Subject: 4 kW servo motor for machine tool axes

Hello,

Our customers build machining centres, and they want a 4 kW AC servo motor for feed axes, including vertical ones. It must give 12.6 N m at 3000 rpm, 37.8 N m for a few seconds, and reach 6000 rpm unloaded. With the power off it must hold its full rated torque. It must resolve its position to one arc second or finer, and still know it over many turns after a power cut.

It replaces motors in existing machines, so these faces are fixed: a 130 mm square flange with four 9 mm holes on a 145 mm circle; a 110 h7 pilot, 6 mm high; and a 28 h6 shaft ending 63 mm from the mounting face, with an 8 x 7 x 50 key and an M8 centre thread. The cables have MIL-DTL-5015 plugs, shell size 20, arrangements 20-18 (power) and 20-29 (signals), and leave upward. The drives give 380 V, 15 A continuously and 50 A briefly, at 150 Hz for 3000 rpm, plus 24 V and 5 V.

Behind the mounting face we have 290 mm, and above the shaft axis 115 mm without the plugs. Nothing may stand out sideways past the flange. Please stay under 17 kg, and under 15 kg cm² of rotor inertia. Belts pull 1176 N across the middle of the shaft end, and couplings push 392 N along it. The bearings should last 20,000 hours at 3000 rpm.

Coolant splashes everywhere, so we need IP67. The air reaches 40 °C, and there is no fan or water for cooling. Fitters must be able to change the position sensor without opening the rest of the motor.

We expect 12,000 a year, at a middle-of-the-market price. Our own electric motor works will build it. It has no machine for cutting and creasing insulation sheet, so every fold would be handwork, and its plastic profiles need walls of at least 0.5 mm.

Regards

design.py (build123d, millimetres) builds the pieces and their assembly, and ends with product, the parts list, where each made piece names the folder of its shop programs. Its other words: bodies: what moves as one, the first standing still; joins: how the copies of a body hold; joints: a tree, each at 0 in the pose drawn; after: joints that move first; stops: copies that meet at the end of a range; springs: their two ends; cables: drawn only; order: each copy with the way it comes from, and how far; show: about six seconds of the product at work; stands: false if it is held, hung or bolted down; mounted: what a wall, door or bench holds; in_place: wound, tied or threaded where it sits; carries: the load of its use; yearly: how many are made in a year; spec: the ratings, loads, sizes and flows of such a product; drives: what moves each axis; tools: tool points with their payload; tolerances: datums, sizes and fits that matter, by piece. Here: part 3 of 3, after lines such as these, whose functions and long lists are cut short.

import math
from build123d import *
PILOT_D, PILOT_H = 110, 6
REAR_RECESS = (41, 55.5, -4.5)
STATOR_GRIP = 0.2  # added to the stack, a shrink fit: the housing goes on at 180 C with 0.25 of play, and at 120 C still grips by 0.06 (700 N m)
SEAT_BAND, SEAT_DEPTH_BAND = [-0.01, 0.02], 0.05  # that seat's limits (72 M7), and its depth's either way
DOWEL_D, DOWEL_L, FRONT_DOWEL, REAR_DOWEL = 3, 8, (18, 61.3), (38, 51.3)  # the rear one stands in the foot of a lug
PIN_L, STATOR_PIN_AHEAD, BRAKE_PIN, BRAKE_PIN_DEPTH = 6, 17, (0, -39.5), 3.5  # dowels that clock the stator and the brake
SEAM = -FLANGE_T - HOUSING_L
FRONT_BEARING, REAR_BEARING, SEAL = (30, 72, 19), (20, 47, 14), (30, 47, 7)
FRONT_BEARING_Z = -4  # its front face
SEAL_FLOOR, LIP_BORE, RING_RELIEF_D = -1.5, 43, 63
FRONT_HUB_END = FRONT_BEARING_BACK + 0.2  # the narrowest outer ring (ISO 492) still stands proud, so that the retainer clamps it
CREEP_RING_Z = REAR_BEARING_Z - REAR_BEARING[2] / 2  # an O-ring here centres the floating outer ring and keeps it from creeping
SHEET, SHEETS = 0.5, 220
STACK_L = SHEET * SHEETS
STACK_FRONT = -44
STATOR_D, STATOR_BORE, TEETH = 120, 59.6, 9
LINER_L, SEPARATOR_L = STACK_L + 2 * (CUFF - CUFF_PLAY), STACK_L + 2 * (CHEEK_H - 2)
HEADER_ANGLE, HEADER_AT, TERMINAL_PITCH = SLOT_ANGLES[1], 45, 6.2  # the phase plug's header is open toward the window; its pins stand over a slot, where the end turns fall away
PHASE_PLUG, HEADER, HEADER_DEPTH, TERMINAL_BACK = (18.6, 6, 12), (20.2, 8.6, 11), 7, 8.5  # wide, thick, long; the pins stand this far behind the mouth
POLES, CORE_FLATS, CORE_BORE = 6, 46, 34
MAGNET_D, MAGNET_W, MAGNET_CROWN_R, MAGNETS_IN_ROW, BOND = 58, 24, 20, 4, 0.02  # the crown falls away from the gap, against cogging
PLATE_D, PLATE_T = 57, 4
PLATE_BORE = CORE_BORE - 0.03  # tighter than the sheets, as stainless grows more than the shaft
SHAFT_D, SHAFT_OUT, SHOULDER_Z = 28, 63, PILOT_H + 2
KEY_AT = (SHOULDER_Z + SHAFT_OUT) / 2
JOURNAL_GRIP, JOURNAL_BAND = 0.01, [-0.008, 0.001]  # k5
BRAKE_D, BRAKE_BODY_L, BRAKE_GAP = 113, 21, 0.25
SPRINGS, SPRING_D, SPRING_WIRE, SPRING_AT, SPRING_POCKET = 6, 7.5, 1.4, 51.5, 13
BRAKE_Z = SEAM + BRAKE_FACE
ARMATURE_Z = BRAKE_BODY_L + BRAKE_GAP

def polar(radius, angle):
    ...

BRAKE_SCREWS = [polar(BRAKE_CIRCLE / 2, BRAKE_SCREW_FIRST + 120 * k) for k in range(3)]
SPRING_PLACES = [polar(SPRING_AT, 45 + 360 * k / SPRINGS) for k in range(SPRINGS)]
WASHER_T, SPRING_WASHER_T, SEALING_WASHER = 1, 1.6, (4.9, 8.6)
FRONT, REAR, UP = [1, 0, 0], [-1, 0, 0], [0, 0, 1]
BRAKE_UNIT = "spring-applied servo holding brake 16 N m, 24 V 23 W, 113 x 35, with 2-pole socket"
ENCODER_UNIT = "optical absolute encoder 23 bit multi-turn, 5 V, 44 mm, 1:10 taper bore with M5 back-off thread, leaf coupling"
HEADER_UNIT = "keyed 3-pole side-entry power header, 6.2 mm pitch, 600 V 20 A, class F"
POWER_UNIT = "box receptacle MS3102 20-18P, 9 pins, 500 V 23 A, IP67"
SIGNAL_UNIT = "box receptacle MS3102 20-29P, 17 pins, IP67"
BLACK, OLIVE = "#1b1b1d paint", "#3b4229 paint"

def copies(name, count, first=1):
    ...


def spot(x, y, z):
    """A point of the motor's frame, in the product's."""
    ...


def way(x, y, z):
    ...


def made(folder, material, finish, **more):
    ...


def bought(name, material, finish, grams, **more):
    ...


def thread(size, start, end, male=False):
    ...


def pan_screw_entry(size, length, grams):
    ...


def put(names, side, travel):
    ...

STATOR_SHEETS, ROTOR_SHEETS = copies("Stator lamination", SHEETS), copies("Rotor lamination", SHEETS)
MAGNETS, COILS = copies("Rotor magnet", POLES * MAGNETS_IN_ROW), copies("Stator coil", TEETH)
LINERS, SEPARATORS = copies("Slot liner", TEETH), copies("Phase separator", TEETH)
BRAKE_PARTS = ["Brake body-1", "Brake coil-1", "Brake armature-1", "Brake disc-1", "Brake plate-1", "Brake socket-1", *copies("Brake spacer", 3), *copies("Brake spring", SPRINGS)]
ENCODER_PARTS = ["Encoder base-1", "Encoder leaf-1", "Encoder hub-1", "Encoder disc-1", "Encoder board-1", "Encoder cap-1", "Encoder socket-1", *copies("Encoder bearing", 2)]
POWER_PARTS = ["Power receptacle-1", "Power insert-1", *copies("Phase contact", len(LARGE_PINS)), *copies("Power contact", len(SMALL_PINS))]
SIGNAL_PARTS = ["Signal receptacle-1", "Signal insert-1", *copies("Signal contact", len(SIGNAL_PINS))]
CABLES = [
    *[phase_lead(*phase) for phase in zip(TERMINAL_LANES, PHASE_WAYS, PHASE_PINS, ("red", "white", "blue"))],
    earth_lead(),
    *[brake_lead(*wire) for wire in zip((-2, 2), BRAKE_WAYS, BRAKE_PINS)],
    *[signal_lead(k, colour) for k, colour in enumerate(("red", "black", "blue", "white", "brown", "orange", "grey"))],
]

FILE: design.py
product = {
    "name": "AC servo motor 4 kW, 130 mm frame, with holding brake and absolute encoder",
    "yearly": 12000,
    "pieces": {
        "Housing": made("housing", "aluminium 6063-T6", BLACK),
        "Front flange": made("front_flange", "aluminium A380", BLACK),
        "Rear shield": made("rear_shield", "aluminium A380", BLACK),
        "Encoder cover": made("encoder_cover", "aluminium A380", BLACK),
        "Connector block": made("connector_block", "aluminium A380", BLACK),
        "Lead lid": made("lead_lid", "aluminium A380", BLACK),
        "Cover gasket": made("cover_gasket", "rubber NBR", "black rubber"),
        "Block gasket": made("block_gasket", "rubber NBR", "black rubber"),
        "Lid gasket": made("lid_gasket", "rubber NBR", "black rubber"),
        "Stator lamination": made("stator_lamination", "electrical steel M400-50A", "steel"),
        "Rotor lamination": made("rotor_lamination", "electrical steel M400-50A", "steel"),  # from the stator sheet's centre, in the same die
        "Slot liner": made("slot_liner", "PPSU", "#e8e2cf plastic"),
        "Phase separator": made("phase_separator", "PPSU", "#e8e2cf plastic"),
        "Bearing retainer": made("bearing_retainer", "steel DC01", "zinc steel"),
        "Tooth insulator": made("tooth_insulator", "PPS-GF40", "#d9cba6 plastic"),
        "Connection board": made("connection_board", "FR4", "green"),
        "Shaft": made("shaft", "steel C45", "bright steel"),
        "Balance plate": made("balance_plate", "stainless steel 303", "stainless steel"),
        "Stator coil": bought("enamelled copper winding wire 1.06 mm, grade 2, inverter duty, class H, 72 turns wound on the tooth", "copper", "copper", 165),
        "Phase socket": bought(HEADER_UNIT, "PPS-GF40", "white plastic", 1.5),
        "Phase terminal": bought(HEADER_UNIT, "brass", "tin", 0.25),
        "Phase plug": bought("keyed, latching 3-pole crimp plug, 6.2 mm pitch, 600 V 20 A, class F", "PPS-GF40", "white plastic", 2.5),
        "Rotor magnet": bought("sintered NdFeB loaf magnet N42SH, 27.5 x 24 x 6", "neodymium magnet", "nickel", 23.4),
        "Magnet wrap": bought("glass fibre banding tape 0.3 mm, resin-cured", "glass fibre tape", "#c9b56a plastic", 11),
        "Output key": bought("parallel key DIN6885 A 8 x 7 x 50", "steel C45", "bright steel", 21),
        "Hub key": bought("parallel key DIN6885 A 8 x 7 x 18", "steel C45", "bright steel", 7),
        "Front bearing outer ring": bought("deep groove ball bearing 6306-2RS, 30 x 72 x 19, clearance C3", "bearing steel", "bright steel", 250),
        "Front bearing inner ring": bought("deep groove ball bearing 6306-2RS, 30 x 72 x 19, clearance C3", "bearing steel", "bright steel", 100),
        "Rear bearing outer ring": bought("deep groove ball bearing 6204-2RS, 20 x 47 x 14, clearance C3", "bearing steel", "bright steel", 76),
        "Rear bearing inner ring": bought("deep groove ball bearing 6204-2RS, 20 x 47 x 14, clearance C3", "bearing steel", "bright steel", 30),
        "Bearing circlip": bought("shaft circlip DIN 471 30 x 1.5, groove 28.6 x 1.6", "spring steel", "blackened spring steel", 3.4, flexible=True),
        "Hub circlip": bought("shaft circlip DIN 471 25 x 1.2, groove 23.9 x 1.3", "spring steel", "blackened spring steel", 1.9, flexible=True),
        "Wave washer": bought("wave spring washer for bearing 6204, 46.6 x 39.2 x 0.7, free height 3.2, 130 N at 2.2", "spring steel", "bright steel", 2.7),
        "Oil seal": bought("rotary shaft seal 30 x 47 x 7, type AS, fkm", "rubber FKM", "black rubber", 16),
        "Front O-ring": bought("O-ring 115 x 1.5, NBR 70", "rubber NBR", "black rubber", 0.8),
        "Rear O-ring": bought("O-ring 118 x 1.5, NBR 70", "rubber NBR", "black rubber", 0.8),
        "Bearing O-ring": bought("O-ring 47 x 1.5, FKM 70", "rubber FKM", "black rubber", 0.5),
        "Dowel": {"bought": f"ISO2338 {DOWEL_D}x{DOWEL_L}"},
        "Clocking pin": {"bought": f"ISO2338 {DOWEL_D}x{PIN_L}"},
        # screws that have no spring washer go in with threadlocker
        "Flange screw": bought("low-head socket cap screw DIN 7984 M6 x 30", "steel", "blackened steel", 7, threads=[thread(6, (0, 0, -12), (0, 0, -30), True)]),
        "Flange washer": bought("hardened washer ISO 7092 6.4 x 11 x 1.6", "steel", "blackened steel", 0.8),  # at 6 N m: 5 kN, 82 MPa on the milled seat, and 185 N m by friction
        "Retainer screw": {"bought": "ISO7380 M4x12", "finish": "zinc steel"},
        "Shield screw": bought("socket cap screw M6 x 20 with captive spring washer (SEMS)", "steel", "blackened steel", 7, threads=[thread(6, (0, 0, 0), (0, 0, SPRING_WASHER_T - 20), True)]),
        "Brake screw": {"bought": "ISO4762 M4x12", "finish": "blackened steel"},
        "Centre screw": {"bought": "ISO4762 M4x12", "finish": "blackened steel"},
        "Cover screw": {"bought": "ISO4762 M3x12", "finish": "blackened steel"},
        "Block screw": {"bought": "ISO10642 M3x8", "finish": "zinc steel"},
        "Sealing washer": bought("bonded sealing washer M4, 4.9 x 8.6 x 1", "steel", "blackened steel", 0.3),
        "Wing screw": pan_screw_entry(3, 6, 0.8),
        "Earth screw": pan_screw_entry(4, 6, 1.8),
        "Signal receptacle screw": pan_screw_entry(3, 12, 1.1),
        "Power receptacle screw": {"bought": "ISO7045 M3x10", "finish": "zinc steel"},
        "Lid screw": {"bought": "ISO7045 M3x10", "finish": "zinc steel"},
        "Earth lug": bought("crimp ring terminal M4, 2.5 mm2, bare, angled 90 degrees", "copper", "tin", 0.7),
        "Brake body": bought(BRAKE_UNIT, "mild steel S235", "zinc steel", 815, threads=[thread(4, (x, y, 0), (x, y, 9)) for x, y in BRAKE_SCREWS]),
        "Brake coil": bought(BRAKE_UNIT, "copper, potted", "copper", 270),
        "Brake armature": bought(BRAKE_UNIT, "mild steel S235", "nitrided grey steel", 265),
        "Brake disc": bought(BRAKE_UNIT, "steel disc with resin-bonded linings", "#4a3b2c plastic", 78),
        "Brake plate": bought(BRAKE_UNIT, "mild steel S235", "zinc steel", 215),
        "Brake spacer": bought(BRAKE_UNIT, "steel", "blackened steel", 4),
        "Brake spring": bought(BRAKE_UNIT, "spring steel", "bright steel", 1.6),
        "Brake socket": bought(BRAKE_UNIT, "PA6-GF30", "white plastic", 0.4),
        "Brake hub": bought("toothed brake hub, 24 teeth, bore 25 with keyway 8", "steel C45", "blackened steel", 247),
        "Brake plug": bought("keyed, latching 2-pole crimp plug, 3.96 mm pitch, 250 V 7 A", "PA6-GF30", "white plastic", 0.5),
        "Encoder base": bought(ENCODER_UNIT, "aluminium", "aluminium", 39),
        "Encoder leaf": bought(ENCODER_UNIT, "stainless spring steel 301", "stainless steel", 1.8),
        "Encoder bearing": bought(ENCODER_UNIT, "bearing steel", "bright steel", 7),
        "Encoder hub": bought(ENCODER_UNIT, "stainless steel 303", "stainless steel", 19),
        "Encoder disc": bought(ENCODER_UNIT, "glass", "clear", 2),
        "Encoder board": bought(ENCODER_UNIT, "FR4", "green", 5),
        "Encoder cap": bought(ENCODER_UNIT, "PC", "black plastic", 3),
        "Encoder socket": bought(ENCODER_UNIT, "PA6-GF30", "white plastic", 0.3),
        "Encoder plug": bought("keyed, latching 7-pole crimp plug, 1.25 mm pitch, 50 V 1 A", "PA6-GF30", "white plastic", 0.3),
        "Receptacle gasket": bought("flange gasket for MS3102 shell 20, 1 mm", "rubber CR", "black rubber", 1.1),
        "Power receptacle": bought(POWER_UNIT, "aluminium", OLIVE, 23),
        "Power insert": bought(POWER_UNIT, "phenolic", "black plastic", 12),
        "Phase contact": bought(POWER_UNIT, "brass", "silver", 1.1),
        "Power contact": bought(POWER_UNIT, "brass", "silver", 0.5),
        "Signal receptacle": bought(SIGNAL_UNIT, "aluminium", OLIVE, 23),
        "Signal insert": bought(SIGNAL_UNIT, "phenolic", "black plastic", 12),
        "Signal contact": bought(SIGNAL_UNIT, "brass", "gold", 0.5),
    },
    "bodies": {
        "frame": ["Housing-1"],
        "rotor": ["Shaft-1", *ROTOR_SHEETS, *MAGNETS, "Magnet wrap-1", *copies("Balance plate", 2), "Output key-1", "Hub key-1", "Front bearing inner ring-1", "Rear bearing inner ring-1",
                  "Bearing circlip-1", "Hub circlip-1", "Brake hub-1", "Brake disc-1", "Encoder hub-1", "Encoder disc-1", "Centre screw-1"],  # the brake disc also floats on its hub
        "armature": ["Brake armature-1"],
    },
    "joins": [
        *[[a, b, "glue"] for stack in (STATOR_SHEETS, ROTOR_SHEETS) for a, b in zip(stack, stack[1:])],  # bonding varnish
        *[["Housing-1", sheet, "press"] for sheet in STATOR_SHEETS],  # the shrink fit
        *[[ROTOR_SHEETS[end], "Shaft-1", "press"] for end in (0, -1)],
        *[[plate, "Shaft-1", "press"] for plate in copies("Balance plate", 2)],
        *[[magnet, ROTOR_SHEETS[int((k // POLES + 0.5) * SHEETS / MAGNETS_IN_ROW)], "glue"] for k, magnet in enumerate(MAGNETS)],  # glued along its whole length
        *[["Magnet wrap-1", magnet, "glue"] for magnet in MAGNETS],
        *[[liner, other, "glue"] for others in (COILS, SEPARATORS) for liner, other in zip(LINERS, others)],  # resin impregnates the whole stator
        *[[insulator, COILS[k % TEETH], "glue"] for k, insulator in enumerate(copies("Tooth insulator", 2 * TEETH))],
        *[[insulator, STATOR_SHEETS[-(k // TEETH)], "glue"] for k, insulator in enumerate(copies("Tooth insulator", 2 * TEETH))],
        *[[wire, "Connection board-1", "solder"] for wire in COILS + copies("Phase terminal", 3)],
        ["Front bearing inner ring-1", "Shaft-1", "press"], ["Rear bearing inner ring-1", "Shaft-1", "press"], ["Front bearing outer ring-1", "Front flange-1", "press"],
        ["Oil seal-1", "Front flange-1", "press"], ["Output key-1", "Shaft-1", "press"], ["Hub key-1", "Shaft-1", "press"],
        ["Dowel-1", "Housing-1", "press"], ["Dowel-2", "Housing-1", "press"], ["Clocking pin-1", "Housing-1", "press"], ["Clocking pin-2", "Rear shield-1", "press"],
        ["Bearing circlip-1", "Shaft-1", "snap"], ["Hub circlip-1", "Shaft-1", "snap"],
        ["Phase plug-1", "Phase socket-1", "press"], ["Brake plug-1", "Brake socket-1", "press"], ["Encoder plug-1", "Encoder socket-1", "press"],
    ],
    "joints": [
        {"name": "shaft", "type": "hinge", "on": "frame", "moves": "rotor", "at": spot(0, 0, 0), "axis": FRONT, "after": {"brake": BRAKE_GAP}},
        {"name": "brake", "type": "slide", "on": "frame", "moves": "armature", "at": spot(0, 0, BRAKE_Z + ARMATURE_Z), "axis": REAR, "range": [0, BRAKE_GAP]},
    ],
    "stops": [{"joint": "brake", "at": BRAKE_GAP, "between": ["Brake armature-1", "Brake body-1"]}, {"joint": "brake", "at": 0, "between": ["Brake armature-1", "Brake disc-1"]}],
    "springs": [{"copy": copy, "from": ["frame", spot(x, y, BRAKE_Z + BRAKE_BODY_L - SPRING_POCKET)], "to": ["armature", spot(x, y, BRAKE_Z + ARMATURE_Z)]}
                for copy, (x, y) in zip(copies("Brake spring", SPRINGS), SPRING_PLACES)],  # free length 16.5: 110 N each
    "drives": [
        {"joint": "shaft", "by": ["Stator coil-1", "Rotor magnet-1"], "rated": 12.6, "peak": 37.8, "speed": 3000 * 6, "brake": True},  # at 13.5 A and 44 A; 6000 rpm unloaded
        {"joint": "brake", "by": ["Brake coil-1", "Brake armature-1"], "rated": 900, "peak": 900, "speed": 2.5},
    ],
    "tools": [{"on": "Shaft-1", "at": spot(0, 0, SHAFT_OUT / 2), "payload_kg": 120}],
    "cables": CABLES,
    "order": [
        {"put": ["Housing-1"]}, put("Clocking pin-1", UP, 10),
        {"group": "stator", "steps": [
            {"put": STATOR_SHEETS[:1]}, *[put(sheet, REAR, 2) for sheet in STATOR_SHEETS[1:]],
            put(LINERS, REAR, LINER_L), put(copies("Tooth insulator", TEETH), FRONT, 10), put(copies("Tooth insulator", TEETH, TEETH + 1), REAR, 10),
            {"put": COILS, "in_place": "wound"}, put(SEPARATORS, REAR, SEPARATOR_L + 5),
            {"group": "board", "steps": [{"put": ["Connection board-1"]}, put(["Phase socket-1", *copies("Phase terminal", 3)], REAR, 10)]},
            put("@board", REAR, 10)]},  # the coil ends are soldered and cropped level with the posts, under the plug's way; then impregnated with resin
        put("@stator", REAR, 165),  # into the heated housing, down to the shoulder
        put("Dowel-1", FRONT, 10), put("Dowel-2", REAR, 10),
        # the power harness goes in while the rear end is open, so that its leads are plugged and laced in view
        put("Block gasket-1", UP, 5), put("Connector block-1", UP, 10), put(copies("Block screw", 2), UP, 25), put("Earth lug-1", UP, 25), put("Earth screw-1", UP, 25),
        put("Receptacle gasket-1", UP, 5), put(POWER_PARTS, UP, 18),
        {"put": ["Phase plug-1"], "path": [way(*polar(HEADER_DEPTH + 1, HEADER_ANGLE - 90), 0), way(0, 0, -25)]}, put(copies("Power receptacle screw", 4), UP, 35),

        {"group": "front end", "steps": [
            {"put": ["Front flange-1"]},
            put(["Front bearing outer ring-1", "Front bearing inner ring-1"], REAR, 25), put("Bearing retainer-1", REAR, 10), put(copies("Retainer screw", 4), REAR, 20), put("Front O-ring-1", REAR, 25),
            {"group": "rotor", "steps": [
                {"put": ["Shaft-1"]}, put("Balance plate-1", REAR, 205),
                {"group": "core", "steps": [{"put": ROTOR_SHEETS[:1]}, *[put(sheet, REAR, 2) for sheet in ROTOR_SHEETS[1:]]]},
                put("@core", REAR, 200),
                *[put(magnet, way(*polar(1, 360 * k / POLES), 0), 3) for k, magnet in enumerate(MAGNETS)],
                put("Balance plate-2", REAR, 85), {"put": ["Magnet wrap-1"], "in_place": "wound"},  # then magnetised, and balanced by drilling the plates
                put("Hub key-1", UP, 10), put("Brake hub-1", REAR, 70), put("Hub circlip-1", REAR, 50),
                put(["Rear bearing outer ring-1", "Rear bearing inner ring-1"], REAR, 40)]},  # by a sleeve on the inner ring, with the shaft's end on the anvil
            put("@rotor", REAR, 100), put("Bearing circlip-1", FRONT, 72), put("Oil seal-1", FRONT, 70)]},
        put("@front end", FRONT, 235), put(copies("Flange washer", 4), FRONT, 10), put(copies("Flange screw", 4), FRONT, 40),
        {"group": "rear end", "steps": [  # grease holds the wave washer in the bearing's seat
            {"put": ["Rear shield-1"]}, put("Bearing O-ring-1", FRONT, 40), put("Wave washer-1", FRONT, 45),
            put("Clocking pin-2", FRONT, 40), put(BRAKE_PARTS, FRONT, 40), put(copies("Sealing washer", 3), REAR, 10), put(copies("Brake screw", 3), REAR, 20), put("Rear O-ring-1", FRONT, 10)]},
        # with the joint still 25 open, the brake plug is passed along the brake's notch and out at the lid's pad; the shield then slides home over the floating bearing
        put("@rear end", REAR, 62), put(copies("Shield screw", 4), REAR, 50),
        put(ENCODER_PARTS, REAR, 20), put("Centre screw-1", REAR, 30), put(copies("Wing screw", 2), REAR, 35), put("Encoder plug-1", UP, 10),
        put("Cover gasket-1", REAR, 40),
        {"group": "cover", "steps": [{"put": ["Encoder cover-1"]}, put("Receptacle gasket-2", UP, 5), put(SIGNAL_PARTS, UP, 18), put(copies("Signal receptacle screw", 4), UP, 35)]},
        put("@cover", REAR, 40), put(copies("Cover screw", 4), REAR, 45),
        put("Brake plug-1", UP, 22), put("Lid gasket-1", UP, 5), put("Lead lid-1", UP, 15), put(copies("Lid screw", 4), UP, 25),
        put("Output key-1", UP, 10),
    ],
    "show": [
        {"move": {"brake": BRAKE_GAP}, "seconds": 0.4},
        {"move": {"shaft": 90}, "seconds": 0.7}, {"move": {"shaft": 180}, "seconds": 0.7},
        {"move": {"shaft": 1080}, "seconds": 2, "steady": True},
        {"move": {"shaft": 0}, "seconds": 2},
        {"move": {"brake": 0}, "seconds": 0.4},
    ],
    "tolerances": {
        "Shaft": {"features": [
            {"at": [SHAFT_D / 2, 0, KEY_AT], "size": [-0.003, 0.01]},  # 28 h6
            {"at": [FRONT_BEARING[0] / 2, 0, FRONT_BEARING_Z - FRONT_BEARING[2] / 2], "size": JOURNAL_BAND},
            {"at": [CORE_BORE / 2, 0, STACK_FRONT - STACK_L / 2], "size": "js6"},
            {"at": [REAR_BEARING[0] / 2, 0, CREEP_RING_Z], "size": JOURNAL_BAND}]},
        "Front flange": {"features": [
            {"at": [PILOT_D / 2, 0, PILOT_H / 2], "size": [-0.015, 0.02]},  # 110 h7
            {"at": [FRONT_BEARING[1] / 2, 0, FRONT_BEARING_Z - FRONT_BEARING[2] / 2], "size": SEAT_BAND},
            {"at": [(RING_RELIEF_D + FRONT_BEARING[1]) / 4, 0, FRONT_BEARING_Z], "place": SEAT_DEPTH_BAND / 2},
            {"at": [(FRONT_BEARING[1] / 2 + REAR_RECESS[0]) / 2, 0, FRONT_HUB_END], "place": SEAT_DEPTH_BAND / 2}]},
        "Housing": {"features": [{"at": [STATOR_D / 2, 0, STACK_FRONT - STACK_L / 2 - SEAM], "size": [-0.015, 0.015]}]},
        "Stator lamination": {"features": [{"at": [(STATOR_D + STATOR_GRIP) / 2, 0, SHEET / 2], "size": [-0.03, 0.08]}]},  # the smallest stack stays gripped in the hot housing
        "Rotor lamination": {"features": [{"at": [CORE_BORE / 2, 0, SHEET / 2], "size": [-0.045, 0.025]}]},  # tight on the shaft through the punch's life
        "Balance plate": {"features": [{"at": [PLATE_BORE / 2, 0, PLATE_T / 2], "size": "H7"}]},
    },
    "stands": False,
    "mounted": ["Front flange-1"],
    "carries": [{"on": ["Shaft-1"], "newtons": 1176}],
    "spec": {
        "size": [325, 130, 167], "grams": 15100, "volts": 380, "watts": 4000, "ip": 67,
        "mates": [["Front flange-1", "PCD 145"], ["Shaft-1", "M8"]],
        "loads": [{"on": "Shaft-1", "newtons": 1176, "way": [0, 0, -1], "at": spot(0, 0, SHAFT_OUT / 2)},
                  {"on": "Shaft-1", "newtons": 392, "way": REAR, "at": spot(0, 0, SHAFT_OUT)}, {"joint": "shaft", "newton_metres": 37.8}],
    },
}
